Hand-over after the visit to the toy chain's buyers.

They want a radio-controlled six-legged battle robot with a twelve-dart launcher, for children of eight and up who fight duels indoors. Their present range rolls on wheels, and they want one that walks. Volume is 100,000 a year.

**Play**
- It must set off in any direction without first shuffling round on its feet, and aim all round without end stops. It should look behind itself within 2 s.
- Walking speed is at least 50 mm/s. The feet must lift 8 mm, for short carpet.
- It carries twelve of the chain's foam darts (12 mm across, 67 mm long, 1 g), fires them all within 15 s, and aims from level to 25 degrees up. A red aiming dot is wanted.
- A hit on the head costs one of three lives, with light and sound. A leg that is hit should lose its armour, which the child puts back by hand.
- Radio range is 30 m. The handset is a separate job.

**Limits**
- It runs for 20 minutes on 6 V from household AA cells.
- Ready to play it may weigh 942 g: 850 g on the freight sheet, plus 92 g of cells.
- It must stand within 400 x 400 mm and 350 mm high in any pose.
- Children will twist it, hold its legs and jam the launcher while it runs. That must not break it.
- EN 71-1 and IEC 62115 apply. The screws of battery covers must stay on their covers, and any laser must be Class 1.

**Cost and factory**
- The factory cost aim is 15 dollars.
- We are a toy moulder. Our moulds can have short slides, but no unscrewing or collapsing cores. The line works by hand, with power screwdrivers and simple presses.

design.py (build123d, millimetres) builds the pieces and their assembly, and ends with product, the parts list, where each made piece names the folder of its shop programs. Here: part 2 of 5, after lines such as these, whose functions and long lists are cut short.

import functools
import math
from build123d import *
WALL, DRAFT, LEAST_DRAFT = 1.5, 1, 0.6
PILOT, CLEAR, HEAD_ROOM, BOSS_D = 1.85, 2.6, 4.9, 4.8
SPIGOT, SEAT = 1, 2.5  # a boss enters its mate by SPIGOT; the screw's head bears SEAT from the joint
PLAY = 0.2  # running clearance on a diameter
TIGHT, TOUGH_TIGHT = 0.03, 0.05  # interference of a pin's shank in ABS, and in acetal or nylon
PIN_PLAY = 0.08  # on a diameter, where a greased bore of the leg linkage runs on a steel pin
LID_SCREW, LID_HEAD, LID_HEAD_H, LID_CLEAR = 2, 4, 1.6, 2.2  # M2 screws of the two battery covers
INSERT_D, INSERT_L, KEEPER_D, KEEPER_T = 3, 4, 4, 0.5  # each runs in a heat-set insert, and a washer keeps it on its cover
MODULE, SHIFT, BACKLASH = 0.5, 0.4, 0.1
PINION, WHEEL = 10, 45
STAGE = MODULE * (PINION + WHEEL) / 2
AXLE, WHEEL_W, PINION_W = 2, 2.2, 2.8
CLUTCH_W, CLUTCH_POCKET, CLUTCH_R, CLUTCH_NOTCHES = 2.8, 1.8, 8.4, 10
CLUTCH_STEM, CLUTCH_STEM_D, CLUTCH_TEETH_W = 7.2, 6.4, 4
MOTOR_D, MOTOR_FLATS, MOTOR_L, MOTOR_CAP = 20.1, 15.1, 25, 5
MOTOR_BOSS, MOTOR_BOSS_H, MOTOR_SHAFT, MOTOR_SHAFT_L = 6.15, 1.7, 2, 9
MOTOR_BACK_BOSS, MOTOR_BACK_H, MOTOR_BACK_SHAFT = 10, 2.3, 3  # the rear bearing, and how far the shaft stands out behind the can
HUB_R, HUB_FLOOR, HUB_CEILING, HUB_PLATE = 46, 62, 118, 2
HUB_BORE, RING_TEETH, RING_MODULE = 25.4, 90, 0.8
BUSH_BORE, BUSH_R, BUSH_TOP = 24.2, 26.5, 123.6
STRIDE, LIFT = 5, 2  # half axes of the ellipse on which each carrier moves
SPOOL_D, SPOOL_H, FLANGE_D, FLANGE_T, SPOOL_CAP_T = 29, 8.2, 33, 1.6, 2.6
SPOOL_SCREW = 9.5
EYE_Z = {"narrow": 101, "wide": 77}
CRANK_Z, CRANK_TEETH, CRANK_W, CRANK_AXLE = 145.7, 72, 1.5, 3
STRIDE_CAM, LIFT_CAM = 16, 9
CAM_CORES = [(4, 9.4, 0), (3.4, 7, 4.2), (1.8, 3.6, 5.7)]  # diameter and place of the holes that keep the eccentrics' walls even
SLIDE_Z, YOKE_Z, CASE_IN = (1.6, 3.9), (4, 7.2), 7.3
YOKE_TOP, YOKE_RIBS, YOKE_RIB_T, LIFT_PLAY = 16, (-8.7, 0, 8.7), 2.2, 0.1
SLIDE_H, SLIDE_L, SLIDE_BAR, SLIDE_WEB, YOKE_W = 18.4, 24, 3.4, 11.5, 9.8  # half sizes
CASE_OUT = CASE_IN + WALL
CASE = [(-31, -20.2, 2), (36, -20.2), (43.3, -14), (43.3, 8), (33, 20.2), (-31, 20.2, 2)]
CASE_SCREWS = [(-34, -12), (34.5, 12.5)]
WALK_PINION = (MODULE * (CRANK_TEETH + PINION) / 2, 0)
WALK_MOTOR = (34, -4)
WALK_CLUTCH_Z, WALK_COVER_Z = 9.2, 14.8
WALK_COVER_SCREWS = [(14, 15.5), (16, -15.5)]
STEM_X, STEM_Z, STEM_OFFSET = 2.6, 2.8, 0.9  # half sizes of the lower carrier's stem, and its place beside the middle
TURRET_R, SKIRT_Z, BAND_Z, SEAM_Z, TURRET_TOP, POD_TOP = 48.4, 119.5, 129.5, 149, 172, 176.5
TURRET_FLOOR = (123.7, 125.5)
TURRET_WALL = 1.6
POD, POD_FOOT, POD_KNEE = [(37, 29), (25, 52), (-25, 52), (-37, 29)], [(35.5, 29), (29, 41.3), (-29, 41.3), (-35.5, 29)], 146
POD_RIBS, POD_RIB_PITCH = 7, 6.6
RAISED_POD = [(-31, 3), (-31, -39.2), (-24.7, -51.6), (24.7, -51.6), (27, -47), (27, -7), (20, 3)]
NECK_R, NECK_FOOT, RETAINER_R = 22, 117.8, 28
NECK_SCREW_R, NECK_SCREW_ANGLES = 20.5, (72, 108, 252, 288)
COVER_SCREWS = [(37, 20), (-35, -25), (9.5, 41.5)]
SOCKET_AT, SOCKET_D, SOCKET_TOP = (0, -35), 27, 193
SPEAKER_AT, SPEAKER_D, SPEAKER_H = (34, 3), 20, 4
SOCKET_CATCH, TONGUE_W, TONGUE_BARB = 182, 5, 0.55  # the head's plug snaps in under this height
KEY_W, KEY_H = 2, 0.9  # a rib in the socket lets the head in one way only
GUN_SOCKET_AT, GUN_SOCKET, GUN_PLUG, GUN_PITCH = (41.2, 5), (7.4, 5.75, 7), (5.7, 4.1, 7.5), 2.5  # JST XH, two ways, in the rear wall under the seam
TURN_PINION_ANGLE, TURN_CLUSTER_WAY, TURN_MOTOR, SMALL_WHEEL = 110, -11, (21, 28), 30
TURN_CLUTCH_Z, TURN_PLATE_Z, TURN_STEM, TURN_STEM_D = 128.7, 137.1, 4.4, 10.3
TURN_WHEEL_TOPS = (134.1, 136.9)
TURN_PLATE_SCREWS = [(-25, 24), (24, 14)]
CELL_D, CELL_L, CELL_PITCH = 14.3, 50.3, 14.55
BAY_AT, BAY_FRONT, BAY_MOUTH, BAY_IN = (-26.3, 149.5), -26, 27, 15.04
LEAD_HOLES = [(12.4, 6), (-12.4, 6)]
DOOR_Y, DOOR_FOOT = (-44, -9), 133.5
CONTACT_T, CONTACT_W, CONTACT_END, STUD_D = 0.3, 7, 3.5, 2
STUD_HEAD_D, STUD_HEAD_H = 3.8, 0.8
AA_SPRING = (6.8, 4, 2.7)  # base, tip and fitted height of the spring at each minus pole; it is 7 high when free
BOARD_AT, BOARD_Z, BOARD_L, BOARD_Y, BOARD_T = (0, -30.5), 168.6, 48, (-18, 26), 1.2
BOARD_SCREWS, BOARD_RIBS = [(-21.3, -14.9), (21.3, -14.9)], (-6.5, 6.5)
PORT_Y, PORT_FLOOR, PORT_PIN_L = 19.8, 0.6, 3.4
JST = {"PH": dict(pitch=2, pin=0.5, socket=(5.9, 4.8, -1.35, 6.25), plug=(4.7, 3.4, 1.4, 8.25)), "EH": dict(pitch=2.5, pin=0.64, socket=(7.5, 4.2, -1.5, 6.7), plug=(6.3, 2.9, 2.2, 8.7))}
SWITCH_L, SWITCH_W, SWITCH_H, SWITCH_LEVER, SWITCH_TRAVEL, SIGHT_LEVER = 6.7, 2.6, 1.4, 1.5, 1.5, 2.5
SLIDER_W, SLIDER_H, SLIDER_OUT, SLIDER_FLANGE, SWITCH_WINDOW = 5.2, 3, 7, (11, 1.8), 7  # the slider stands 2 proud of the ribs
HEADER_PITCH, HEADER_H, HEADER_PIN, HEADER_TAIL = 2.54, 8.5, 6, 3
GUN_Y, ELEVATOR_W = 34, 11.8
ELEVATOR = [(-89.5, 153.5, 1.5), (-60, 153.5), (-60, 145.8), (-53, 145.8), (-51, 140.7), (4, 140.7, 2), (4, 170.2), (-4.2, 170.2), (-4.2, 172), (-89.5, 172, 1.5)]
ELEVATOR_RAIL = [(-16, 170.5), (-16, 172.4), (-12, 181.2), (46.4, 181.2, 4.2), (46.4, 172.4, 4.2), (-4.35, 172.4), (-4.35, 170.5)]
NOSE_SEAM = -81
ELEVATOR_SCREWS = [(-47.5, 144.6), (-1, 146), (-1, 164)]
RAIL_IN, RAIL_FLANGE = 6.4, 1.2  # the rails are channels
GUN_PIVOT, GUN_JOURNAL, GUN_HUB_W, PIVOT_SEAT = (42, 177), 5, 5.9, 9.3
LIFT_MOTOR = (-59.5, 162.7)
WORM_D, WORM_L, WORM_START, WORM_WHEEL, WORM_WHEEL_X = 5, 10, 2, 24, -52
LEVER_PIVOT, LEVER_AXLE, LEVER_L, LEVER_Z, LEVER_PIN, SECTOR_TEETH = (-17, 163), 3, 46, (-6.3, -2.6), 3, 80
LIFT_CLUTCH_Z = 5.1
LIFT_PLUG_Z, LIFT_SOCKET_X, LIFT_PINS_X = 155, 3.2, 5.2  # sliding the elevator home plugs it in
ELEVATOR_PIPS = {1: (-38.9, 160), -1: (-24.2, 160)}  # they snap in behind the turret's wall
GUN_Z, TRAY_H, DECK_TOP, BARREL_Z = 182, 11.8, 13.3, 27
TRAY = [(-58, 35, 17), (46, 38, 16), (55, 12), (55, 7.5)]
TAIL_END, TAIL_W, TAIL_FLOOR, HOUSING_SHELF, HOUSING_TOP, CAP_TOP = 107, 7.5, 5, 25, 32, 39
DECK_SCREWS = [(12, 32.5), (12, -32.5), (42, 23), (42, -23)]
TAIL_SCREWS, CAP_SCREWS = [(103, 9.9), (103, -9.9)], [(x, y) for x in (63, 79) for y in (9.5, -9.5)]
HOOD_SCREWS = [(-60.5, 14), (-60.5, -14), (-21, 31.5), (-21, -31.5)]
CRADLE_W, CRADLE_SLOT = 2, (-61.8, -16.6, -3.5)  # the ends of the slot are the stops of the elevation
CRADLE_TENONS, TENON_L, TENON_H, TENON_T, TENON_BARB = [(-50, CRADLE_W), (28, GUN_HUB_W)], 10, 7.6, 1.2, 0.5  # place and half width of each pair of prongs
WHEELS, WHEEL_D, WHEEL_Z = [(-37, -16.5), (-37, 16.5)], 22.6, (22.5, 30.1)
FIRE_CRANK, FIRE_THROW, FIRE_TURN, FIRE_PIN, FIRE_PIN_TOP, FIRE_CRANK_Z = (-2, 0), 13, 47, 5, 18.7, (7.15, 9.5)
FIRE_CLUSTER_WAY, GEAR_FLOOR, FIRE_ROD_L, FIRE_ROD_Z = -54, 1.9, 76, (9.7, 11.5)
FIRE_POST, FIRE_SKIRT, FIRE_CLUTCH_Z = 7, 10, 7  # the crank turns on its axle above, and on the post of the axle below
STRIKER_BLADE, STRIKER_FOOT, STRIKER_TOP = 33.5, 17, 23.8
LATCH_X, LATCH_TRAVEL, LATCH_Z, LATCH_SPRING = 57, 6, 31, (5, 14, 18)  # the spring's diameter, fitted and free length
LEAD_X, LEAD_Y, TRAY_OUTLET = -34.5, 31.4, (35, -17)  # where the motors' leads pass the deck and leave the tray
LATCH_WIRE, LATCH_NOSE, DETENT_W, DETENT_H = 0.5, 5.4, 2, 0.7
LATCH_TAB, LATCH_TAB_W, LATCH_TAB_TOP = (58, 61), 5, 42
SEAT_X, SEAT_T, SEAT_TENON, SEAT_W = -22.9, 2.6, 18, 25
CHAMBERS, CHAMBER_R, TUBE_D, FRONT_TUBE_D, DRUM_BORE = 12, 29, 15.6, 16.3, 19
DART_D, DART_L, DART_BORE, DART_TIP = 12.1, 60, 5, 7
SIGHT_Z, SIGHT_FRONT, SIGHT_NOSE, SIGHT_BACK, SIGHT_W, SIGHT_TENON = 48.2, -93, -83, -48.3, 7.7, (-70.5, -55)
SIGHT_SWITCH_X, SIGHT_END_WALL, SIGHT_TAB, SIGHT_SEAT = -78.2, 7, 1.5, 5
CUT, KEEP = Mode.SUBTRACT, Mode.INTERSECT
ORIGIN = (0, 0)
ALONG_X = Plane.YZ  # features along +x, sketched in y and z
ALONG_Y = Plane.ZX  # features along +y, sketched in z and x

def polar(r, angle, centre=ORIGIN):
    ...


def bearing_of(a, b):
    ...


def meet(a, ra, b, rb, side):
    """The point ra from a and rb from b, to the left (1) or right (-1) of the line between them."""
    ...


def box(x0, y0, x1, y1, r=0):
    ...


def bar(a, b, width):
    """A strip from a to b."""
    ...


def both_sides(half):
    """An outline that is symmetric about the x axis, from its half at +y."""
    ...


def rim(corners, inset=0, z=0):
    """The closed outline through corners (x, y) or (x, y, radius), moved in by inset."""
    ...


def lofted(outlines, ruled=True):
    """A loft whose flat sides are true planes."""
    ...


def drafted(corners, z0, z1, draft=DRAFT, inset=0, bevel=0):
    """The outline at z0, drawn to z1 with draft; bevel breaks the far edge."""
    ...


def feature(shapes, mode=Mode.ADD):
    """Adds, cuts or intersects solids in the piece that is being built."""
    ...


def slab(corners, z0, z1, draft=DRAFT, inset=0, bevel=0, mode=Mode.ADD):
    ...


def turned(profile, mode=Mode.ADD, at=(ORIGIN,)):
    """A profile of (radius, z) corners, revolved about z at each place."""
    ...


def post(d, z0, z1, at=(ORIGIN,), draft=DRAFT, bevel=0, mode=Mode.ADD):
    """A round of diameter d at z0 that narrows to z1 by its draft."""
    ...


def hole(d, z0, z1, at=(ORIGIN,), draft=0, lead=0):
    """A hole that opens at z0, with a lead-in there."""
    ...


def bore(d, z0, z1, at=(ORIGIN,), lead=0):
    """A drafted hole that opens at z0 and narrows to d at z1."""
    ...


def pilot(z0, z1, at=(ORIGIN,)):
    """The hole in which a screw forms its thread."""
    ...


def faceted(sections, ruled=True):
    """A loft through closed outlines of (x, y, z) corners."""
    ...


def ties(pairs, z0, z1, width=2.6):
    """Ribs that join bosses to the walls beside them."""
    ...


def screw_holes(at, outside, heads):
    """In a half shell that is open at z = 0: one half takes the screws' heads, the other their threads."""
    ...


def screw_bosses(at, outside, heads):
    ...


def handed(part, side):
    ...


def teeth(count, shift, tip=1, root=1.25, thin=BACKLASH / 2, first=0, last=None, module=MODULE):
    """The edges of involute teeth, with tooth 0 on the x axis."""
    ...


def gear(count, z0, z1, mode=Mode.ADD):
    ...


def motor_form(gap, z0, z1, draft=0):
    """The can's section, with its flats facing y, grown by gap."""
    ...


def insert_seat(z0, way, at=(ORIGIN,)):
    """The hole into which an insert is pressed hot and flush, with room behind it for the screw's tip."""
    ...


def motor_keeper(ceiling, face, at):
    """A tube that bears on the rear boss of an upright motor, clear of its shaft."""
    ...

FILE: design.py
# ================================================================ walking gearbox
STEM_SLOT = box(-2 * STRIDE - STEM_X - 0.4, -STEM_Z - STEM_OFFSET - 0.4, 2 * STRIDE + STEM_X + 0.4, STEM_Z + STEM_OFFSET + 0.4, 2)
WALK_CLUSTER = meet(WALK_PINION, STAGE, WALK_MOTOR, STAGE, 1)


def make_walk_crank():
    """Each side has a large eccentric for the stride and a small one for the lift; the sides are half a turn apart."""
    with BuildPart() as crank:
        gear(CRANK_TEETH, -CRANK_W, CRANK_W)
        for way in (1, -1):
            post(STRIDE_CAM, way * CRANK_W, way * SLIDE_Z[1], [(way * STRIDE, 0)], draft=0)
            post(LIFT_CAM, way * SLIDE_Z[1], way * YOKE_Z[1], [(way * LIFT, 0)], draft=0, bevel=0.3)
            for d, x, y in CAM_CORES:
                hole(d, way * SLIDE_Z[1], -0.2 * way, {(way * x, y), (way * x, -y)}, draft=1)
            bore(CRANK_AXLE + PIN_PLAY, way * CASE_IN, way * SLIDE_Z[1])
            hole(2.4, way * YOKE_Z[1], 0, [(way * (LIFT + 2), 0)], draft=1)
        hole(CRANK_AXLE + PIN_PLAY, -SLIDE_Z[1], SLIDE_Z[1])
    return crank.part


def stadium(half_x, half_y):
    return box(-half_x, -half_y, half_x, half_y, min(half_x, half_y))


def make_stride_slide():
    """It runs fore and aft in the case, and guides a carrier up and down between its rails."""
    cam = STRIDE_CAM / 2 + PLAY / 2
    with BuildPart() as slide:
        slab(box(-SLIDE_WEB, -SLIDE_H, SLIDE_WEB, SLIDE_H), *SLIDE_Z, 0)
        with GridLocations(0, 2 * SLIDE_H - SLIDE_BAR, 1, 2):
            slab(box(-SLIDE_L, -SLIDE_BAR / 2, SLIDE_L, SLIDE_BAR / 2, 0.6), *SLIDE_Z, 0)
        for way in (1, -1):
            slab(box(way * (YOKE_W + 0.1), -SLIDE_H, way * SLIDE_WEB, SLIDE_H), SLIDE_Z[1], YOKE_Z[1], 0)
        slab(stadium(cam, cam + STRIDE), *SLIDE_Z, 0, mode=CUT)
    return slide.part


def yoke_slot(z0, z1):
    cam = LIFT_CAM / 2 + LIFT_PLAY / 2
    slab(stadium(cam + STRIDE - LIFT, cam), z0, z1, 0, mode=CUT)


def spool(top):
    """The hollow hub on which three eyes turn, along z, under its flange."""
    low = top - SPOOL_H
    turned([(0, top + FLANGE_T), (FLANGE_D / 2, top + FLANGE_T), (FLANGE_D / 2, top), (SPOOL_D / 2, top), (SPOOL_D / 2 - 0.08, low + 0.4), (SPOOL_D / 2 - 0.5, low),
            (SPOOL_D / 2 - 1.2, low), (SPOOL_D / 2 - 1.28, top), (0, top)])


def make_upper_carrier():
    """A yoke on a slotted spool, which works the three narrow legs; three ribs carry the offset between the two."""
    top = EYE_Z["narrow"] + SPOOL_H / 2 - CRANK_Z
    bosses = [(SPOOL_SCREW, 0), (-SPOOL_SCREW, 0)]
    with BuildPart() as carrier:
        with Locations(ALONG_Y):
            spool(top)
            post(BOSS_D, top, top - SPOOL_H, bosses)
            pilot(top - SPOOL_H, top - 1, bosses)
            slab(both_sides([(3.9, 12.1), (3.1, 12.9), (-3.8, 12.9), (-5.4, 11.5)]), top, top + FLANGE_T, 0, mode=CUT)  # the lower carrier's stem moves in here
        slab(box(-YOKE_W, top + 1, YOKE_W, YOKE_TOP), *YOKE_Z, 0)
        for x in YOKE_RIBS:
            head, foot = CASE[0][1] - LIFT - 0.4, math.sqrt((FLANGE_D / 2 - 0.5) ** 2 - (abs(x) + YOKE_RIB_T / 2) ** 2)
            with Locations(ALONG_Y):
                slab(box(YOKE_Z[1] - 1, x - YOKE_RIB_T / 2, foot, x + YOKE_RIB_T / 2), top + 1, head, LEAST_DRAFT)
        yoke_slot(*YOKE_Z)
    return carrier.part


def make_lower_yoke():
    """Its stem reaches down through the upper spool to the three wide legs."""
    foot = EYE_Z["wide"] - CRANK_Z
    with BuildPart() as yoke:
        slab([(-YOKE_W, YOKE_TOP), (-YOKE_W, -27), (-4.5, -34), (4.5, -34), (YOKE_W, -27), (YOKE_W, YOKE_TOP)], *YOKE_Z, 0)
        yoke_slot(*YOKE_Z)
        slab(box(-3.7, -34, 3.7, -23.8), YOKE_Z[0], -STEM_OFFSET, LEAST_DRAFT)
        for way in (1, -1):
            slab(box(-STEM_X, foot, STEM_X, -24), -STEM_OFFSET, way * STEM_Z - STEM_OFFSET, 0, bevel=1.4)
        slab(box(-1.6, -31.5, 1.6, -26.2, 1), YOKE_Z[1], 0.5, mode=CUT)
        with Locations(ALONG_Y):
            pilot(foot, foot + 12, [(-STEM_OFFSET, 0)])
    return yoke.part


def make_lower_spool():
    top = SPOOL_H / 2
    bosses = [(0, SPOOL_SCREW), (0, -SPOOL_SCREW)]
    socket = box(-STEM_X - 0.05, STEM_OFFSET - STEM_Z - 0.05, STEM_X + 0.05, STEM_OFFSET + STEM_Z + 0.05)
    with BuildPart() as hub:
        spool(top)
        post(BOSS_D, top, -top, bosses)
        slab(socket, top, -WALL, inset=-WALL)
        slab(socket, 0, top + FLANGE_T, -0.6, mode=CUT)
        hole(CLEAR, 0, -WALL, [(0, STEM_OFFSET)])
        pilot(-top, top - 1, bosses)
    return hub.part


def carrier_notch():
    return drafted(box(-YOKE_W - STRIDE - 0.5, -22, YOKE_W + STRIDE + 0.5, -17), 0, CASE_IN, LEAST_DRAFT)


def walk_motor_pocket():
    return Location(WALK_MOTOR, 90) * motor_form(0.35, 0, MOTOR_L - CASE_IN, LEAST_DRAFT)


def make_walk_case(side):
    """side 1 carries the motor's face and the gears, side -1 the motor's back."""
    with BuildPart() as case:
        slab(CASE, 0, CASE_OUT)
        slab(CASE, 0, CASE_IN, LEAST_DRAFT, inset=WALL + 0.1, mode=CUT)
        feature(carrier_notch(), CUT)
        ear, boss = CASE_SCREWS
        post(HEAD_ROOM + 2.6, 0, CASE_OUT, [ear])
        ties([(ear, (CASE[0][0] + 1, ear[1]))], 0, CASE_OUT, 4)
        ties([(boss, polar(3.1, 40, boss))], CASE_IN, 0)
        screw_holes([ear], CASE_OUT, side < 0)
        screw_bosses([boss], CASE_OUT, side < 0)
        hole(CRANK_AXLE + (-TIGHT if side > 0 else 0.05), CASE_IN, CASE_OUT)
        if side > 0:
            post(BOSS_D, CASE_OUT, WALK_COVER_Z, WALK_COVER_SCREWS)
            pilot(WALK_COVER_Z, CASE_IN, WALK_COVER_SCREWS)
            hole(CLUTCH_STEM_D + 0.8, CASE_IN, CASE_OUT, [WALK_PINION])
            hole(MOTOR_BOSS + 0.1, CASE_IN, CASE_OUT, [WALK_MOTOR])
            post(4.4, CASE_OUT, WALK_CLUTCH_Z + 0.15, [WALK_CLUSTER], draft=0)
            hole(AXLE - TIGHT, WALK_CLUTCH_Z + 0.15, CASE_IN, [WALK_CLUSTER])
        else:
            post(4.6, CASE_IN, CRANK_W + 0.7, [WALK_PINION])
            hole(AXLE - TIGHT, CRANK_W + 0.7, CASE_IN, [WALK_PINION], lead=0.2)
            back = MOTOR_L - CASE_IN
            with Locations(Location(WALK_MOTOR, 90)):
                slab(box(-12, -7, 12, 7), CASE_OUT, back + WALL)
                slab(box(-7.6, -5.2, 7.6, 5.2, 3.5), CASE_OUT, back + WALL, 0, mode=CUT)  # round the rear boss and the terminals
            feature(walk_motor_pocket(), CUT)
    return handed(case.part, side)


def make_walk_cover():
    with BuildPart() as cover:
        slab([(10.5, 19, 3), (12, -19, 3), (20, -19, 3), (27, 1), (36, 6, 3), (34, 15, 3), (20, 19)], 0, WALL, 0)
        post(4, 0, WALK_CLUTCH_Z + CLUTCH_W + 0.15 - WALK_COVER_Z, [WALK_PINION], draft=0)
        hole(AXLE + 0.05, -3, WALL, [WALK_PINION, WALK_CLUSTER])
        hole(CLEAR, 0, WALL, WALK_COVER_SCREWS)
    return cover.part


# ================================================================ turret
TURN_PINION = polar(RING_MODULE * (RING_TEETH - PINION) / 2, TURN_PINION_ANGLE)
TURN_CLUSTER = polar(STAGE, TURN_CLUSTER_WAY, TURN_PINION)
TURN_SMALL = meet(TURN_CLUSTER, STAGE, TURN_MOTOR, MODULE * (SMALL_WHEEL + PINION) / 2, -1)
BOARD_POSTS = [(BOARD_AT[0] + x, BOARD_AT[1] + y) for x, y in BOARD_SCREWS]
GUN_SOCKET_Z = SEAM_Z - GUN_SOCKET[1] / 2 - 0.05
TURN_MOTOR_WAY = bearing_of(ORIGIN, TURN_MOTOR) + 90
NECK_SCREWS = [polar(NECK_SCREW_R, a) for a in NECK_SCREW_ANGLES]
CELLS = [(BAY_AT[0] + y * CELL_PITCH / 2, BAY_AT[1] + z * CELL_PITCH / 2) for y, z in ((-1, 1), (-1, -1), (1, -1), (1, 1))]
CELL_FRONT = BAY_FRONT + WALL + CONTACT_T
DOOR_SEAT = CELL_FRONT + AA_SPRING[2] + CELL_L + CONTACT_T
DOOR_SCREW_SEAT = BAY_MOUTH + 2.5
ELEVATOR_SLOT = (GUN_Y - ELEVATOR_W - 0.1, GUN_Y + ELEVATOR_W + 0.1)


def turret_form(wall, upper):
    """The drum of the turret with its two pods, above or below the seam."""
    pods = both_sides(POD)
    if upper:
        top = TURRET_TOP - wall
        return Pos(0, 0, SEAM_Z) * Solid.make_cone(TURRET_R - wall, TURRET_R - wall - 0.4, top - SEAM_Z) + drafted(pods, SEAM_Z, top, inset=wall)
    low = TURRET_FLOOR[1] if wall else BAND_Z
    pod = lofted([rim(both_sides(POD_FOOT), wall * 1.3, BAND_Z + 0.5), rim(pods, wall * 1.1 + 0.05, POD_KNEE + wall / 2), rim(pods, wall, SEAM_Z)])
    return Pos(0, 0, low) * Solid.make_cone(TURRET_R - wall - 0.25, TURRET_R - wall, SEAM_Z - low) + pod


def pod_ribs():
    return [(k - (POD_RIBS - 1) / 2) * POD_RIB_PITCH for k in range(POD_RIBS)]


def base_notches():
    """The ways for the battery door, the elevator and the launcher's socket."""
    (x, y), (length, width, _) = GUN_SOCKET_AT, GUN_SOCKET
    return [drafted(box(BAY_MOUTH, DOOR_Y[0] - 0.2, 60, DOOR_Y[1] + 0.2), SEAM_Z, DOOR_FOOT - 0.1, LEAST_DRAFT, inset=-0.15),
            drafted(box(-60, ELEVATOR_SLOT[0], -20, ELEVATOR_SLOT[1]), SEAM_Z, ELEVATOR[4][1], LEAST_DRAFT, inset=-0.09),
            drafted(box(x, y - length / 2, 60, y + length / 2), SEAM_Z, GUN_SOCKET_Z - width / 2, LEAST_DRAFT, inset=-0.1)]


def make_turret_base():
    low, floor = TURRET_FLOOR
    with BuildPart() as base:
        feature(turret_form(0, False))
        turned([(0, BAND_Z), (TURRET_R - 0.55, BAND_Z), (TURRET_R - 0.7, SKIRT_Z), (HUB_R + 0.3, SKIRT_Z), (HUB_R + 0.2, low), (0, low)])  # the band that runs round the hub
        feature([faceted([[(x - w, way * y0, z), (x + w, way * y0, z), (x + w, way * y1, z), (x - w, way * y1, z)] for z, w, y0, y1 in ((139, 1.8, 46.3, 47.4), (POD_KNEE - 1, 2.1, 50.5, 52.9), (SEAM_Z, 2.2, 51, 53))])
                 for x in pod_ribs() for way in (1, -1)])
        feature(turret_form(TURRET_WALL, False), CUT)
        slab(box(-38.8, -CASE_OUT - 0.1, 31.1, CASE_OUT + 0.1), floor, floor + 2.5, 0, inset=-1.2)  # fence round the walking gearbox
        slab(box(-38.8, -CASE_OUT - 0.1, 31.1, CASE_OUT + 0.1), floor, floor + 2.5, 0, mode=CUT)
        post(2 * BUSH_BORE - PLAY, low, NECK_FOOT, draft=LEAST_DRAFT)
        hole(2 * NECK_R + 0.2, floor + 2.5, NECK_FOOT, draft=LEAST_DRAFT)
        post(BOSS_D + 0.4, floor, NECK_FOOT, NECK_SCREWS)
        pilot(NECK_FOOT, floor, NECK_SCREWS)
        post(TURN_STEM_D + 3.4, floor, TURN_CLUTCH_Z - 0.1, [TURN_PINION])
        bore(TURN_STEM_D + 0.02, TURN_CLUTCH_Z - 0.1, low, [TURN_PINION], lead=0.3)  # a greased bearing
        for at, top in zip((TURN_CLUSTER, TURN_SMALL), TURN_WHEEL_TOPS):
            shoulder = top - WHEEL_W - PINION_W - 0.1
            post(4.2, floor, shoulder, [at])
            hole(AXLE - TIGHT, shoulder, floor, [at], lead=0.2)
        for at in BOARD_POSTS:  # they carry the main board
            feature(Pos(*at, BAND_Z) * Solid.make_cone(BOSS_D / 2 + 0.25, BOSS_D / 2 - 0.15, BOARD_Z - BAND_Z) - (Pos(0, 0, BAND_Z) * Solid.make_cylinder(60, SEAM_Z - BAND_Z) - turret_form(TURRET_WALL / 2, False)))
        pilot(BOARD_Z, BOARD_Z - 9, BOARD_POSTS)
        (x, y), (length, width, _) = GUN_SOCKET_AT, GUN_SOCKET
        for way in (1, -1):  # these ribs carry the launcher's socket and back it
            slab(box(x - 1.6, y + way * (length / 2 - 1.7), TURRET_R - 1.2, y + way * (length / 2 + 0.1)), floor, SEAM_Z - 0.2, LEAST_DRAFT)
        post(BOSS_D + 0.3, floor, TURN_PLATE_Z, TURN_PLATE_SCREWS)
        pilot(TURN_PLATE_Z, floor, TURN_PLATE_SCREWS)
        post(BOSS_D + 0.7, floor, SEAM_Z + SPIGOT, COVER_SCREWS, draft=0.9, bevel=0.3)
        ties([(at, polar(TURRET_R - 1.1, bearing_of(ORIGIN, at))) for at in COVER_SCREWS[:2]], floor, SEAM_Z - 0.2, 3.2)
        pilot(SEAM_Z + SPIGOT, SEAM_Z - 7, COVER_SCREWS)
        hole(3, low, SEAM_Z - 8.5, COVER_SCREWS, draft=0.8)
        bay = BAY_AT[1] - BAY_IN - WALL
        for x, rise in ((BAY_FRONT - 0.75, 3), (BAY_FRONT + 4, 0.35), (BAY_MOUTH - WALL - 0.75, -0.05), (BAY_MOUTH + 0.75, -0.05)):  # saddles of the battery box
            slab(box(x - 0.7, BAY_AT[0] - 7, x + 0.7, BAY_AT[0] + 6.8), floor, bay + rise, LEAST_DRAFT)
        feature(base_notches(), CUT)
    return base.part


def make_turret_cover():
    ceiling, pod_ceiling = TURRET_TOP - TURRET_WALL, POD_TOP - TURRET_WALL
    with BuildPart() as cover:
        feature(turret_form(0, True))
        slab(RAISED_POD, TURRET_TOP, POD_TOP, inset=0.1)
        feature([drafted(box(x - 2.2, way * 51, x + 2.2, way * 53), SEAM_Z, TURRET_TOP - (3 if way < 0 and not x else 1)) for x in pod_ribs() for way in (1, -1)])
        post(SOCKET_D, POD_TOP, SOCKET_TOP, [SOCKET_AT], draft=LEAST_DRAFT)
        with Locations((*SOCKET_AT, 0)), PolarLocations(SOCKET_D / 2, 6, 30):
            feature(faceted([[(-0.8, -t, z), (x, -t, z), (x, t, z), (-0.8, t, z)] for z, x, t in ((POD_TOP, 2, 0.8), (POD_TOP + 5, 1.9, 0.7), (POD_TOP + 8, -0.3, 0.65))]))
        with Locations((*SOCKET_AT, 0)), PolarLocations(SOCKET_D / 2, 2):
            slab(box(-1, -TONGUE_W / 2 - 1.3, 0.5, TONGUE_W / 2 + 1.3), POD_TOP, SOCKET_CATCH + 1.2)  # they back the grooves for the plug's barbs
        feature(turret_form(TURRET_WALL, True), CUT)
        slab(RAISED_POD, ceiling, pod_ceiling, inset=TURRET_WALL + 0.1, mode=CUT)
        hole(SOCKET_D - 3, SOCKET_TOP, pod_ceiling, [SOCKET_AT], draft=LEAST_DRAFT, lead=0.3)
        post(HEAD_ROOM + 3.4, ceiling, SEAM_Z, COVER_SCREWS)
        ties([(at, polar(TURRET_R - 1.1, bearing_of(ORIGIN, at))) for at in COVER_SCREWS[:2]], ceiling, SEAM_Z, 4)
        hole(BOSS_D + 0.1, SEAM_Z, SEAM_Z + SPIGOT, COVER_SCREWS)
        hole(CLEAR, SEAM_Z, SEAM_Z + SEAT, COVER_SCREWS)
        hole(HEAD_ROOM + 0.5, TURRET_TOP, SEAM_Z + SEAT, COVER_SCREWS, draft=LEAST_DRAFT)
        post(3, pod_ceiling, BOARD_Z + BOARD_T + 0.05, [(x, BOARD_AT[1]) for x, _ in BOARD_POSTS])  # they keep the board down
        with Locations(SOCKET_AT):
            slab(box(-KEY_W / 2, PLUG_R - KEY_H, KEY_W / 2, SOCKET_D / 2 - 1), pod_ceiling, SOCKET_TOP - 0.4, LEAST_DRAFT, bevel=0.4)
        turned([(SPEAKER_D / 2 + 0.1, ceiling), (SPEAKER_D / 2 + 1.3, ceiling), (SPEAKER_D / 2 + 1.3, ceiling - 2), (SPEAKER_D / 2 + 0.1, ceiling - 2)], at=[SPEAKER_AT])
        hole(17, TURRET_TOP, TURRET_TOP - 0.5, [SPEAKER_AT])
        hole(3, TURRET_TOP, ceiling, [SPEAKER_AT] + [polar(5.5, 60 * k, SPEAKER_AT) for k in range(6)])
        with Locations(SOCKET_AT):
            groove = drafted(box(-SOCKET_D, -TONGUE_W / 2 - 0.3, SOCKET_D, TONGUE_W / 2 + 0.3), pod_ceiling, SOCKET_CATCH, LEAST_DRAFT)
            feature(groove & Pos(0, 0, pod_ceiling) * Solid.make_cone(SOCKET_D / 2 - 0.9, SOCKET_D / 2 - 1, SOCKET_CATCH - pod_ceiling), CUT)
        motor_keeper(ceiling, TURN_PLATE_Z + WALL, [TURN_MOTOR])
        for x in (-26, -14):  # these ribs hold the walking gearbox down
            slab(box(x - 0.7, 3.5, x + 0.7, 8.5), ceiling, CRANK_Z + CASE[-1][1] + 0.05)
        slab(box(BAY_MOUTH, DOOR_Y[0] - 0.2, 60, DOOR_Y[1] + 0.2), SEAM_Z, TURRET_TOP + 0.05, LEAST_DRAFT, inset=-0.25, mode=CUT)
        slab(box(-60, ELEVATOR_SLOT[0], -4.1, ELEVATOR_SLOT[1]), TURRET_TOP, ceiling, 0, mode=CUT)
        slab(box(-60, ELEVATOR_SLOT[0], -20, ELEVATOR_SLOT[1]), SEAM_Z, ceiling, LEAST_DRAFT, inset=-0.23, mode=CUT)
        with Locations(ALONG_Y):
            slab(box(BOARD_Z + BOARD_T, -SWITCH_WINDOW / 2, BOARD_Z + BOARD_T + SLIDER_H + 0.3, SWITCH_WINDOW / 2), -54, -49, 0, mode=CUT)  # window of the power switch
    return cover.part


def make_turret_retainer():
    """It runs under the hub's top and keeps the turret on."""
    with BuildPart() as ring:
        post(2 * RETAINER_R, 0, -FLANGE_T, draft=0)
        hole(2 * NECK_R, 0, -FLANGE_T)
        post(5.8, 0, -FLANGE_T, NECK_SCREWS, draft=0)
        hole(CLEAR, 0, -FLANGE_T, NECK_SCREWS)
    return ring.part


def make_turn_plate():
    """It carries the turret motor over its three gears."""
    with BuildPart() as plate:
        slab([(-29, 20.5, 3), (2, 18), (21, 10.5, 3), (28, 11, 3), (27, 27), (14, 37.2), (3, 37.2), (-13, 34.5, 4), (-28, 27, 3)], 0, WALL, 0)
        with Locations(Location(TURN_MOTOR, TURN_MOTOR_WAY)):
            feature(motor_form(1.6, 0, WALL + 8, LEAST_DRAFT))
            feature(motor_form(0.15, WALL + 8, WALL, LEAST_DRAFT), CUT)
        hole(MOTOR_BOSS + 0.4, 0, WALL, [TURN_MOTOR])
        seat = LIFT_PLUG_Z - HEADER_PITCH - TURN_PLATE_Z
        top = seat + 2 * HEADER_PITCH + 0.5
        with Locations((LIFT_PINS_X, GUN_Y)):  # the post of the elevator's pins
            slab(box(-1.1, -2.8, HEADER_PITCH + 1.4, 2.8), WALL, top, LEAST_DRAFT)
            slab(box(0, -HEADER_PITCH / 2, HEADER_PITCH, HEADER_PITCH / 2), top, seat, LEAST_DRAFT, inset=-0.1, mode=CUT)
            slab(box(-2, -0.5, 5, 0.5), top, seat, LEAST_DRAFT, mode=CUT)
            hole(2.6, 0, seat - 6, [(1.4, 0)], draft=1)
        foot = TURN_CLUTCH_Z + CLUTCH_W + 0.15 - TURN_PLATE_Z
        post(4.2, 0, foot, [TURN_PINION])
        post(4.2, 0, TURN_WHEEL_TOPS[0] + 0.15 - TURN_PLATE_Z, [TURN_CLUSTER])
        hole(AXLE - TIGHT, WALL, -1.5, [TURN_PINION])
        bore(AXLE + 0.01, foot, -1.5, [TURN_PINION])
        bore(AXLE + 0.03, -3, WALL, [TURN_CLUSTER, TURN_SMALL])
        hole(CLEAR, 0, WALL, TURN_PLATE_SCREWS)
    return plate.part


def studs(seat, way, at, staked):
    """They hold the contacts: straight as moulded, headed once staked."""
    shank, top = STUD_D - 0.1, seat + way * CONTACT_T
    post(shank, seat, top, at, draft=0)
    if staked:
        post(STUD_HEAD_D, top, top + way * STUD_HEAD_H, at, draft=0)
    else:
        post(shank, top, top + way * STUD_HEAD_H * (STUD_HEAD_D / shank) ** 2, at, draft=0)


def make_battery_box(staked=True):
    """Four tubes' room for the cells; z runs from its floor to its mouth, y up."""
    depth, inner = BAY_MOUTH - BAY_FRONT, box(-BAY_IN, -BAY_IN, BAY_IN, BAY_IN, 7.6)
    with BuildPart() as bay:
        slab(inner, depth, 0, 0.5, inset=-WALL)
        slab(box(-7, -BAY_IN - 6, 7, -BAY_IN - 1), depth - WALL, depth, 0)  # it stands between two ribs of the turret
        slab(inner, depth, WALL, 0.5, mode=CUT)
        for x in BOARD_RIBS:  # the main board lies on these
            top = BOARD_Z - BAY_AT[1]
            feature(faceted([[(x - t, BAY_IN + 0.4, z), (x + t, BAY_IN + 0.4, z), (x + t, y, z), (x - t, y, z)] for z, t, y in ((depth, 0.8, top), (depth - 14, 0.65, top - 0.14), (depth - 30, 0.5, BAY_IN + 0.8))]))
        post(6.1, WALL, depth, draft=0.5)
        hole(3.8, 0, depth / 2 + 3, draft=LEAST_DRAFT)
        insert_seat(depth, -1)
        studs(WALL, 1, [(0, -CELL_PITCH / 2), (CELL_PITCH / 2, 0), (-CELL_PITCH / 2, 0)], staked)
        hole(2, 0, WALL, LEAD_HOLES)
    return bay.part

def make_battery_door(staked=True):
    def form(wall):
        outer = turret_form(wall, True) + turret_form(wall, False)
        return outer & ALONG_X * drafted(box(DOOR_Y[0], DOOR_FOOT, DOOR_Y[1], TURRET_TOP - 0.05), BAY_MOUTH + 0.25, 60, inset=wall * 1.05)

    pads = [(BAY_AT[0] + way * CELL_PITCH / 2, BAY_AT[1]) for way in (1, -1)]
    with BuildPart() as door:
        feature(form(0))
        feature(form(WALL), CUT)
        inside = form(WALL / 2)
        reach = CELL_PITCH / 2 + 2
        feature([ALONG_X * drafted(box(y - 1.1, z - reach, y + 1.1, z + reach), DOOR_SEAT, 50, -LEAST_DRAFT) & inside for y, z in pads])
        feature(ALONG_X * Pos(*BAY_AT, DOOR_SEAT - 0.5) * Solid.make_cone(3.4, 3.7, 20) & inside)
        marks = [ALONG_X * Pos(*at, DOOR_SEAT) * Solid.make_cone(2.5, 2.75, 20) for at in CELLS]  # a sunk field over each cell
        seam = ALONG_X * drafted(box(DOOR_Y[0] - 1, SEAM_Z - 0.1, DOOR_Y[1] + 1, SEAM_Z + 1.1), 50, BAY_MOUTH + 2.5, LEAST_DRAFT)
        feature([cutter - turret_form(0.3, True) - turret_form(0.3, False) for cutter in (*marks, seam)], CUT)
        with Locations(ALONG_X):
            turned([(0, BAY_MOUTH), (2.9, BAY_MOUTH), (2.95, DOOR_SEAT - 1.1), (3.4, DOOR_SEAT - 0.5), (0, DOOR_SEAT - 0.5)], at=[BAY_AT])
            studs(DOOR_SEAT, -1, pads, staked)
            hole(LID_HEAD + 0.7, 44, DOOR_SCREW_SEAT, [BAY_AT], draft=LEAST_DRAFT)
            hole(LID_CLEAR, BAY_MOUTH, DOOR_SCREW_SEAT, [BAY_AT])
            hole(KEEPER_D + 0.15, BAY_MOUTH, BAY_MOUTH + KEEPER_T + 0.3, [BAY_AT])
    return door.part


def make_contact(poles):
    """A flat strip staked on a stud; it serves one cell or joins two, and carries a spring for a minus pole."""
    end = CELL_PITCH / 2 + CONTACT_END
    with BuildPart() as contact:
        slab(box(-end if poles == 2 else -CONTACT_END, -CONTACT_W / 2, end, CONTACT_W / 2, 1), 0, CONTACT_T, 0)
        hole(STUD_D, 0, CONTACT_T)
    return contact.part


def make_battery_spring():
    """The room that its coils take."""
    base, tip, fitted = AA_SPRING
    with BuildPart() as spring:
        turned([(base / 2 - 0.5, 0), (base / 2, 0), (tip / 2, fitted), (tip / 2 - 0.5, fitted)])
    return spring.part


def make_cell():
    with BuildPart() as cell:
        turned([(0, 0), (6.75, 0), (CELL_D / 2, 0.5), (CELL_D / 2, CELL_L - 1.7), (6.75, CELL_L - 1.2), (2.55, CELL_L - 1.2), (2.55, CELL_L), (0, CELL_L)])
    return cell.part


def make_main_board():
    with BuildPart() as board:
        slab(box(-BOARD_L / 2, BOARD_Y[0], BOARD_L / 2, BOARD_Y[1], 2), 0, BOARD_T, 0)
        hole(CLEAR, 0, BOARD_T, BOARD_SCREWS)
    return board.part


def make_speaker():
    with BuildPart() as speaker:
        turned([(0, -1.4), (3.6, -1.4), (8.4, -0.5), (8.4, 0), (SPEAKER_D / 2, 0), (SPEAKER_D / 2, -1), (7.5, -2.5), (5, -2.5), (5, -SPEAKER_H), (0, -SPEAKER_H)])
    return speaker.part


def make_slide_switch():
    with BuildPart() as switch:
        slab(box(-SWITCH_L / 2, -SWITCH_W / 2, SWITCH_L / 2, SWITCH_W / 2), 0, SWITCH_H, 0)
        slab(box(-0.7 - SWITCH_TRAVEL / 2, -SWITCH_W / 2, 0.7 + SWITCH_TRAVEL / 2, 0.5), 0.25, SWITCH_H - 0.25, 0, mode=CUT)
    return switch.part


def make_switch_knob(lever):
    with BuildPart() as knob:
        slab(box(-0.65, -SWITCH_W / 2 - lever, 0.65, 0.45), 0.3, SWITCH_H - 0.3, 0)
    return knob.part


def make_switch_slider():
    """The ribbed button of the power switch: z runs outward from the switch's face, y up from the board; its notch comes down over the lever."""
    (width, thickness), low = SLIDER_FLANGE, 0.15
    with BuildPart() as slider:
        slab(box(-width / 2, low, width / 2, low + SLIDER_H + 1.2), 0.1, 0.1 + thickness, 0)
        slab(box(-SLIDER_W / 2, low, SLIDER_W / 2, low + SLIDER_H), 0.1 + thickness, SLIDER_OUT - 0.4, LEAST_DRAFT)
        for x in (-1.8, 0, 1.8):
            slab(box(x - 0.5, low + 0.2, x + 0.5, low + SLIDER_H - 0.2), SLIDER_OUT - 0.4, SLIDER_OUT, 10)
        slab([(-1, 0), (1, 0), (0.68, 0.5), (0.68, SWITCH_H), (-0.68, SWITCH_H), (-0.68, 0.5)], 0.1, 0.1 + thickness, 0, mode=CUT)
    return slider.part


def port_plug_form(series, gap, mode=Mode.ADD):
    """The plug of a pair of leads, with its key; y runs from the socket's tails toward its mouth."""
    width, height, start, end = JST[series]["plug"]
    slab(box(-width / 2 - gap, start, width / 2 + gap, end), PORT_FLOOR - gap, PORT_FLOOR + height + gap, 0, mode=mode)
    slab(box(-0.5 - gap, start, 0.5 + gap, end), PORT_FLOOR + height, JST[series]["socket"][1] - 0.1 + 2 * gap, 0, mode=mode)


def port_pins(series, side, y0, y1, mode=Mode.ADD):
    """Two square pins, or the ways for them, from y0 to y1 beyond the plug's nose."""
    _, height, start, _ = JST[series]["plug"]
    with GridLocations(JST[series]["pitch"], 0, 2, 1):
        slab(box(-side / 2, start + y0, side / 2, start + y1), PORT_FLOOR + (height - side) / 2, PORT_FLOOR + (height + side) / 2, 0, mode=mode)


def make_board_socket(series):
    """The tails that are soldered into the board are left out."""
    width, height, back, mouth = JST[series]["socket"]
    with BuildPart() as socket:
        slab(box(-width / 2, back, width / 2, mouth), 0, height, 0)
        port_plug_form(series, 0.05, CUT)
        port_pins(series, JST[series]["pin"], 0, PORT_PIN_L)
    return socket.part


def make_lead_plug(series):
    with BuildPart() as plug:
        port_plug_form(series, 0)
        port_pins(series, JST[series]["pin"] - 0.04, 0, PORT_PIN_L, CUT)  # its sprung contacts grip the pins
        port_pins(series, 1.3, PORT_PIN_L, 3 * PORT_PIN_L, CUT)
    return plug.part


def pin_row(ways):
    return box(-ways * HEADER_PITCH / 2, -HEADER_PITCH / 2, ways * HEADER_PITCH / 2, HEADER_PITCH / 2)


def make_pin_socket(ways, tails):
    """Tails that are soldered into a board are left out."""
    with BuildPart() as socket:
        slab(pin_row(ways), 0, HEADER_H, 0)
        with GridLocations(HEADER_PITCH, 0, ways, 1):
            slab(box(-0.32, -0.32, 0.32, 0.32), HEADER_H, 1.5, 0, mode=CUT)
            if tails:
                slab(box(-0.3, -0.2, 0.3, 0.2), 0, -HEADER_TAIL, 0)
    return socket.part


def make_pin_header(ways):
    with BuildPart() as header:
        slab(pin_row(ways), 0, HEADER_PITCH, 0)
        with GridLocations(HEADER_PITCH, 0, ways, 1):
            slab(box(-0.32, -0.32, 0.32, 0.32), -HEADER_PIN, HEADER_PITCH + HEADER_TAIL, 0)
    return header.part


def plug_form(gap, z0, z1, mode=Mode.ADD):
    """The launcher's plug with its two keys."""
    length, width, _ = GUN_PLUG
    slab(box(-length / 2, -width / 2, length / 2, width / 2), z0, z1, 0, inset=-gap, mode=mode)
    with GridLocations(GUN_PITCH + 1.4, 0, 2, 1):
        slab(box(-0.4, 0, 0.4, GUN_SOCKET[1] / 2 - 0.05), z0, z1, 0, inset=-gap, mode=mode)


def make_launcher_socket():
    length, width, height = GUN_SOCKET
    with BuildPart() as socket:
        slab(box(-length / 2, -width / 2, length / 2, width / 2), 0, height, 0)
        plug_form(0.05, height, 2, CUT)
        with GridLocations(GUN_PITCH, 0, 2, 1):
            slab(box(-0.32, -0.32, 0.32, 0.32), -HEADER_TAIL, height - 0.5, 0)
    return socket.part


def make_launcher_plug():
    with BuildPart() as plug:
        plug_form(0, 0, GUN_PLUG[2])
        with GridLocations(GUN_PITCH, 0, 2, 1):
            slab(box(-0.3, -0.3, 0.3, 0.3), 0, 5, 0, mode=CUT)  # its sprung contacts grip the pins
    return plug.part


# ================================================================ elevator
WORM_AT = (WORM_WHEEL_X, LIFT_MOTOR[1] - (WORM_D + MODULE * WORM_WHEEL) / 2 - 0.05)
LIFT_PINION = meet(WORM_AT, STAGE, LEVER_PIVOT, MODULE * (SECTOR_TEETH + PINION) / 2, -1)
WORM_LEAD = math.pi * MODULE


def elevator_notches(side):
    """The ways for the plug's pins and for the lever."""
    return [drafted(box(2, LIFT_PLUG_Z - 2, 6, LIFT_PLUG_Z + 2), 0, 0.8, 5)] + [drafted(box(-54, 169, -10, 174), 0, -LEVER_Z[0] - 0.3, LEAST_DRAFT)] * (side < 0)


def rail_channel():
    (x, y), foot = GUN_PIVOT, ELEVATOR_RAIL[4][1]
    return drafted(box(-8, foot + RAIL_FLANGE, x - 5, ELEVATOR_RAIL[3][1] - RAIL_FLANGE), RAIL_IN, ELEVATOR_W - WALL, LEAST_DRAFT)


def pin_seat(d, mouth, bottom, at, tight):
    """A drafted hole for a pin; where it is tight, its last stretch is straight and grips."""
    grip = max(mouth, bottom - 3.7) if tight else bottom
    if grip > mouth:
        bore(d + 0.03, mouth, grip, [at], lead=0.2)
    if tight:
        hole(d - TIGHT, grip, bottom, [at])


def make_elevator_half(side):
    """side -1 takes the screws' heads and has the slot for the lever."""
    inner, (face, axis) = ELEVATOR_W - WALL, LIFT_MOTOR
    with BuildPart() as half:
        slab(ELEVATOR, 0, ELEVATOR_W, LEAST_DRAFT, bevel=0.8)
        slab(ELEVATOR_RAIL, RAIL_IN, ELEVATOR_W, LEAST_DRAFT)
        feature(rail_channel(), CUT)
        feature(ALONG_X * drafted([(171, 0), (172, 0), (172.2, RAIL_IN), (171, RAIL_IN)], ELEVATOR_RAIL[0][0], ELEVATOR_RAIL[-1][0], 0))  # root of the rail
        slab(bar((-85, axis), (-92, axis), 11), 0, 5.5, 3, bevel=2.2)  # the boss on the nose
        slab(box(NOSE_SEAM - 0.3, 150, NOSE_SEAM + 0.3, 175), ELEVATOR_W, ELEVATOR_W - 0.3, 0, mode=CUT)
        slab(ELEVATOR, 0, inner, LEAST_DRAFT, inset=WALL, mode=CUT)
        post(4, ELEVATOR_W - 0.5, ELEVATOR_W + 0.7, [ELEVATOR_PIPS[side]], draft=0, bevel=0.55)
        post(7.4, RAIL_IN, GUN_HUB_W + 0.15, [GUN_PIVOT], draft=0)
        post(GUN_JOURNAL, GUN_HUB_W + 0.15, 0, [GUN_PIVOT], draft=LEAST_DRAFT, bevel=0.3)  # the journals meet inside the cradle, and a screw ties the rails
        if side > 0:
            pilot(0, PIVOT_SEAT, [GUN_PIVOT])
        else:
            bore(CLEAR, 0, PIVOT_SEAT, [GUN_PIVOT])
            hole(HEAD_ROOM, ELEVATOR_W, PIVOT_SEAT, [GUN_PIVOT])
        x = LIFT_SOCKET_X - HEADER_H
        slab(box(x - 1.2, LIFT_PLUG_Z - 3.8, x + 0.8, LIFT_PLUG_Z + 3.8), inner, 0, LEAST_DRAFT)  # this rib and the rear wall hold the socket
        slab(box(x, LIFT_PLUG_Z - HEADER_PITCH, LIFT_SOCKET_X, LIFT_PLUG_Z + HEADER_PITCH), 0, HEADER_PITCH / 2 + 0.05, 0, inset=-0.05, mode=CUT)
        slab(box(x - 2, LIFT_PLUG_Z - 2, x, LIFT_PLUG_Z + 2), 0, 0.8, 0, mode=CUT)
        slab(box(face, axis - 5, face + WALL, axis + 5), inner, 0, LEAST_DRAFT)  # the motor's cradle
        for way in (1, -1):
            slab(box(face - MOTOR_L - 1.4, axis + way * (MOTOR_BACK_BOSS / 2 + 0.2), face - MOTOR_L, axis + way * (MOTOR_FLATS / 2 + 0.9)), inner, 0, LEAST_DRAFT)
        with Locations(ALONG_X):
            hole(MOTOR_BOSS + 0.1, face, face + WALL, [(axis, 0)])
        ties([((x, y), (x, 141.5)) for x, y in ELEVATOR_SCREWS[:2]] + [((x, y), (3.2, y)) for x, y in ELEVATOR_SCREWS[1:]], inner, 0, 4.8)
        screw_bosses(ELEVATOR_SCREWS, ELEVATOR_W, side < 0)
        ends = [(WORM_AT, AXLE, 8.1, 1.65), (LIFT_PINION, AXLE, LIFT_CLUTCH_Z + CLUTCH_W + 0.15, CLUTCH_STEM + CLUTCH_TEETH_W - LIFT_CLUTCH_Z + 0.15), (LEVER_PIVOT, LEVER_AXLE, 4.15, 0.15 - LEVER_Z[0])]
        for at, d, left, right in ends:
            end = left if side > 0 else right
            post(d + 2.4, inner, end, [at], draft=LEAST_DRAFT)
            pin_seat(d, end, inner + 0.5, at, side > 0)
        feature(elevator_notches(side), CUT)
    return handed(half.part, side)


def make_worm():
    """Single start, right hand."""
    root, tip = WORM_D / 2 - 1.2 * MODULE, WORM_D / 2 + 0.9 * MODULE
    half = lambda r: WORM_LEAD / 4 - 0.03 + (WORM_D / 2 - r) * math.tan(math.radians(20))
    with BuildPart() as thread:
        with BuildLine() as path:
            Helix(WORM_LEAD, WORM_LEAD, WORM_D / 2)
        with BuildSketch(Plane.XZ):
            Polygon(*[(r, way * half(r)) for r, way in ((root - 0.2, -1), (tip, -1), (tip, 1), (root - 0.2, 1))], align=None)
        sweep(path=path.line, is_frenet=True)
    with BuildPart() as worm:
        post(2 * root, 0, WORM_L, draft=0)
        for k in range(5):
            feature(Pos(0, 0, 1 + k * WORM_LEAD) * thread.part)
        hole(MOTOR_SHAFT - TOUGH_TIGHT, 0, WORM_L, lead=0.2)
    return worm.part


def make_worm_wheel():
    with BuildPart() as wheel:
        feature(Pos(0, 0, -1.5) * Solid.extrude(Face(Wire(teeth(WORM_WHEEL, 0, tip=0.9))), (0, 0, 3)))
        gear(PINION, 1.5, 7.95)
        hole(AXLE + 0.15, -1.5, 7.95, lead=0.3)
    return wheel.part


def make_elevator_lever():
    """The curved arm along x, and the toothed sector that drives it."""
    first, last = 7, 31
    edges = teeth(SECTOR_TEETH, -SHIFT, first=first, last=last)
    with BuildPart() as lever:
        sector = Wire([*edges, Edge.make_line(edges[-1] @ 1, (0, 0)), Edge.make_line((0, 0), edges[0] @ 0)])
        feature(Pos(0, 0, LEVER_Z[0] + 0.7) * Solid.extrude(Face(sector), (0, 0, 3)))
        slab([(0, 3), (0, -4), (22, -6.5, 60), (LEVER_L + 2.6, -2.6, 2.4), (LEVER_L + 2.6, 2.6, 2.4), (22, 0.5, 60)], LEVER_Z[0] + 0.7, LEVER_Z[1], 0)
        post(7.4, LEVER_Z[1], 4, draft=1)
        post(7.4, LEVER_Z[1], LEVER_Z[0], draft=1)
        post(LEVER_PIN, LEVER_Z[1], 2.4, [(LEVER_L, 0)], draft=0, bevel=0.3)
        hole(LEVER_AXLE + 0.15, LEVER_Z[0], 4, lead=0.3)
    return lever.part


# ================================================================ launcher
FIRE_CLUSTER_1 = polar(STAGE, FIRE_CLUSTER_WAY, WHEELS[1])
FIRE_CLUSTER_2 = meet(FIRE_CLUSTER_1, STAGE, FIRE_CRANK, MODULE * (CRANK_TEETH + PINION) / 2, -1)
CLUSTER_2_Z = FIRE_CLUTCH_Z - CLUTCH_W
CHAMBER_AT = [polar(CHAMBER_R, 360 * k / CHAMBERS) for k in range(CHAMBERS)]
SEAT_TENONS = [box(SEAT_X, y - 4, SEAT_X + SEAT_T, y + 4) for y in (SEAT_TENON, -SEAT_TENON)]
LATCH_BACK = LATCH_X + 7
SIGHT_SCREW = (SIGHT_BACK - SIGHT_END_WALL / 2 - 0.3, 0)


def make_cradle():
    """The keel on which the launcher tilts, and onto whose prongs it snaps; y up from the launcher's underside."""
    pivot, (x0, x1, y) = (GUN_PIVOT[0], GUN_PIVOT[1] - GUN_Z), CRADLE_SLOT
    heel = [(30, -7), (38, -9.4), (46.4, -9.4, 4.3), (46.4, 0, 4.3)]
    edge = TENON_L / 2
    prong = [(edge, -0.5), (edge, TENON_H), (edge + TENON_BARB, TENON_H + 0.4), (edge - 0.3, TENON_H + 1.7), (edge - TENON_T, TENON_H + 1.7), (edge - TENON_T, -0.5)]
    with BuildPart() as cradle:
        for way in (1, -1):
            slab([(x0 - 2.5, 0), (x0 - 2.5, -7, 2), (25, -7), (25, 0)], 0, way * CRADLE_W, LEAST_DRAFT)
            slab([(21, 0), (21, -7), *heel], 0, way * GUN_HUB_W, LEAST_DRAFT)
            for x, w in CRADLE_TENONS:
                feature([drafted([(x + hand * u, v) for u, v in prong], 0, way * w, LEAST_DRAFT) for hand in (1, -1)])
            slab(box(x0, y - LEVER_PIN / 2 - 0.1, x1, y + LEVER_PIN / 2 + 0.1, LEVER_PIN / 2), way * CRADLE_W, 0, LEAST_DRAFT, mode=CUT)
            bore(GUN_JOURNAL + 0.03, way * GUN_HUB_W, 0, [pivot], lead=0.3)
            bore(3.6, way * GUN_HUB_W, 0, [(24.6, -3.5), (30, -3.5), (35.4, -4)])
    return cradle.part


def make_launcher_tray():
    tail = box(50, -TAIL_W, TAIL_END, TAIL_W, 1.5)
    with BuildPart() as tray:
        slab(both_sides(TRAY), TRAY_H, 0, bevel=1)
        slab(tail, TRAY_H, TAIL_FLOOR)
        slab(both_sides(TRAY), TRAY_H, WALL, inset=WALL, mode=CUT)
        slab(tail, TRAY_H, TAIL_FLOOR + WALL, inset=WALL - 0.2, mode=CUT)
        post(BOSS_D + 0.4, 1, TRAY_H, DECK_SCREWS + HOOD_SCREWS[2:])
        ties([((x, y), (x, y + math.copysign(3.7, y))) for x, y in DECK_SCREWS[:2] + HOOD_SCREWS[2:]], 1.2, TRAY_H)
        post(6, TRAY_H, TAIL_FLOOR, TAIL_SCREWS + HOOD_SCREWS[:2])
        pilot(TRAY_H, WALL, DECK_SCREWS + HOOD_SCREWS[2:])
        pilot(TRAY_H, TAIL_FLOOR, TAIL_SCREWS + HOOD_SCREWS[:2])
        for x, w in CRADLE_TENONS:
            mortise = box(x - TENON_L / 2, -w, x + TENON_L / 2, w)
            slab(mortise, 1, TENON_H, inset=-WALL - 0.1)
            slab(mortise, 0, TENON_H, LEAST_DRAFT, inset=-0.12, mode=CUT)
        hole(4, 0, WALL, [TRAY_OUTLET])
        for axles, d, top, low in (([*WHEELS, FIRE_CLUSTER_1], AXLE, GEAR_FLOOR, -0.6), ([FIRE_CLUSTER_2], AXLE, CLUSTER_2_Z, -0.6)):
            post(d + 2.2, low, top - 0.1, axles, draft=0)
            hole(d - TIGHT, top - 0.1, low, axles, lead=0.2)
        post(FIRE_POST, WALL, FIRE_CRANK_Z[0] - 0.05, [FIRE_CRANK], draft=LEAST_DRAFT, bevel=0.3)
        hole(CRANK_AXLE - TIGHT, FIRE_CRANK_Z[0] - 0.05, 0, [FIRE_CRANK], lead=0.2)
    return tray.part


def make_launcher_deck():
    """The tray's lid, with the long housing of the striker and the drum latch."""
    tail, shelf = box(55, -TAIL_W, TAIL_END, TAIL_W, 1.5), HOUSING_SHELF + WALL
    with BuildPart() as deck:
        slab(both_sides(TRAY), TRAY_H, DECK_TOP, 0)
        slab(tail, TRAY_H, HOUSING_TOP, LEAST_DRAFT)
        post(6, TRAY_H, DECK_TOP, TAIL_SCREWS + HOOD_SCREWS[:2], draft=0)
        post(5.8, TRAY_H, HOUSING_TOP, CAP_SCREWS)
        slab(box(50, -14, 68, 14, 2), TRAY_H, DECK_TOP, 0)
        slab(tail, TRAY_H, HOUSING_SHELF, LEAST_DRAFT, inset=WALL - 0.2, mode=CUT)
        slab(tail, HOUSING_TOP, shelf, LEAST_DRAFT, inset=WALL + 0.1, mode=CUT)
        slab(box(48, -2, 58, 2), TRAY_H, HOUSING_SHELF, LEAST_DRAFT, mode=CUT)  # the striker's blade comes out here
        slab(box(52, -LATCH_NOSE - 0.2, 58, LATCH_NOSE + 0.2), HOUSING_TOP, LATCH_Z - 1.85, 0, mode=CUT)
        slab(box(LATCH_BACK + LATCH_SPRING[1], -6, LATCH_BACK + LATCH_SPRING[1] + WALL, 6), shelf, HOUSING_TOP)  # seat of the latch's spring
        for way in (1, -1):
            slab(box(LATCH_BACK + LATCH_TRAVEL, way * 3, LATCH_BACK + LATCH_SPRING[1] + 1, way * 6.2), shelf, shelf + 3, 0)
        slab(box(-57, -1, -24, 1), DECK_TOP, BARREL_Z - DART_D / 2 - 0.3)  # the dart slides on this rib
        for pocket in SEAT_TENONS:
            slab(pocket, TRAY_H, DECK_TOP + 4, inset=-1.4)
            slab(pocket, DECK_TOP + 4, DECK_TOP, LEAST_DRAFT, inset=-0.1, mode=CUT)
        post(4, TRAY_H, GEAR_FLOOR + WHEEL_W + PINION_W + 0.15, [FIRE_CLUSTER_1])  # these keep the gears down
        post(4, TRAY_H, FIRE_CRANK_Z[1] + 0.1, [FIRE_CLUSTER_2], draft=0)
        hole(AXLE + 0.05, 6, TRAY_H, [FIRE_CLUSTER_1, FIRE_CLUSTER_2])
        post(3, TRAY_H, FIRE_CRANK_Z[1] + 0.2, [polar(19, a, FIRE_CRANK) for a in (105, 255)], draft=0)
        hole(2 * FIRE_THROW + FIRE_PIN + 1, TRAY_H, DECK_TOP, [FIRE_CRANK])
        hole(CLUTCH_STEM_D + 0.8, TRAY_H, DECK_TOP, WHEELS)
        hole(3.4, TRAY_H, DECK_TOP, [(LEAD_X, LEAD_Y), (LEAD_X, -LEAD_Y)])
        hole(CLEAR, TRAY_H, DECK_TOP, DECK_SCREWS + TAIL_SCREWS + HOOD_SCREWS)
        pilot(HOUSING_TOP, HOUSING_TOP - 7.3, CAP_SCREWS)
        hole(3, TRAY_H, HOUSING_TOP - 8.8, CAP_SCREWS, draft=0.8)
        with Locations(ALONG_X), Locations((0, STRIKER_FOOT + 2)), PolarLocations(0, 2, angular_range=180):
            slab(box(-4, -0.7, 4, 0.7), TAIL_END + 1, TAIL_END - 0.55, 0, mode=CUT)  # the cross in the end of the housing
    return deck.part


def make_housing_cap():
    tail = box(55, -TAIL_W, TAIL_END, TAIL_W, 1.5)
    with BuildPart() as cap:
        slab(tail, HOUSING_TOP, CAP_TOP, inset=0.2, bevel=1.2)
        post(5.6, HOUSING_TOP, HOUSING_TOP + WALL, CAP_SCREWS, draft=0)
        slab(tail, HOUSING_TOP, CAP_TOP - WALL, inset=WALL + 0.1, mode=CUT)
        slab(box(52, -LATCH_NOSE - 0.2, 58, LATCH_NOSE + 0.2), HOUSING_TOP, LATCH_Z + 2.5, 0, mode=CUT)
        slot = box(LATCH_TAB[0], -LATCH_TAB_W / 2, LATCH_TAB[1] + LATCH_TRAVEL, LATCH_TAB_W / 2)
        slab(slot, CAP_TOP - 1, LATCH_Z + 3.2, inset=-1.7)  # this collar and rib keep latch and spring down
        slab(box(LATCH_TAB[1] + LATCH_TRAVEL + 1, -0.7, 80, 0.7), CAP_TOP - 1, LATCH_Z + 3.2)
        slab(slot, CAP_TOP, LATCH_Z + 3.2, LEAST_DRAFT, inset=-0.35, mode=CUT)
        hole(CLEAR, HOUSING_TOP, HOUSING_TOP + WALL, CAP_SCREWS)
        for x in (90, 94, 98):
            slab([(x - 1.5, 0), (x + 1, 4), (x + 2.5, 4), (x, 0), (x + 2.5, -4), (x + 1, -4)], CAP_TOP, CAP_TOP - 0.3, 0, mode=CUT)
    return cap.part
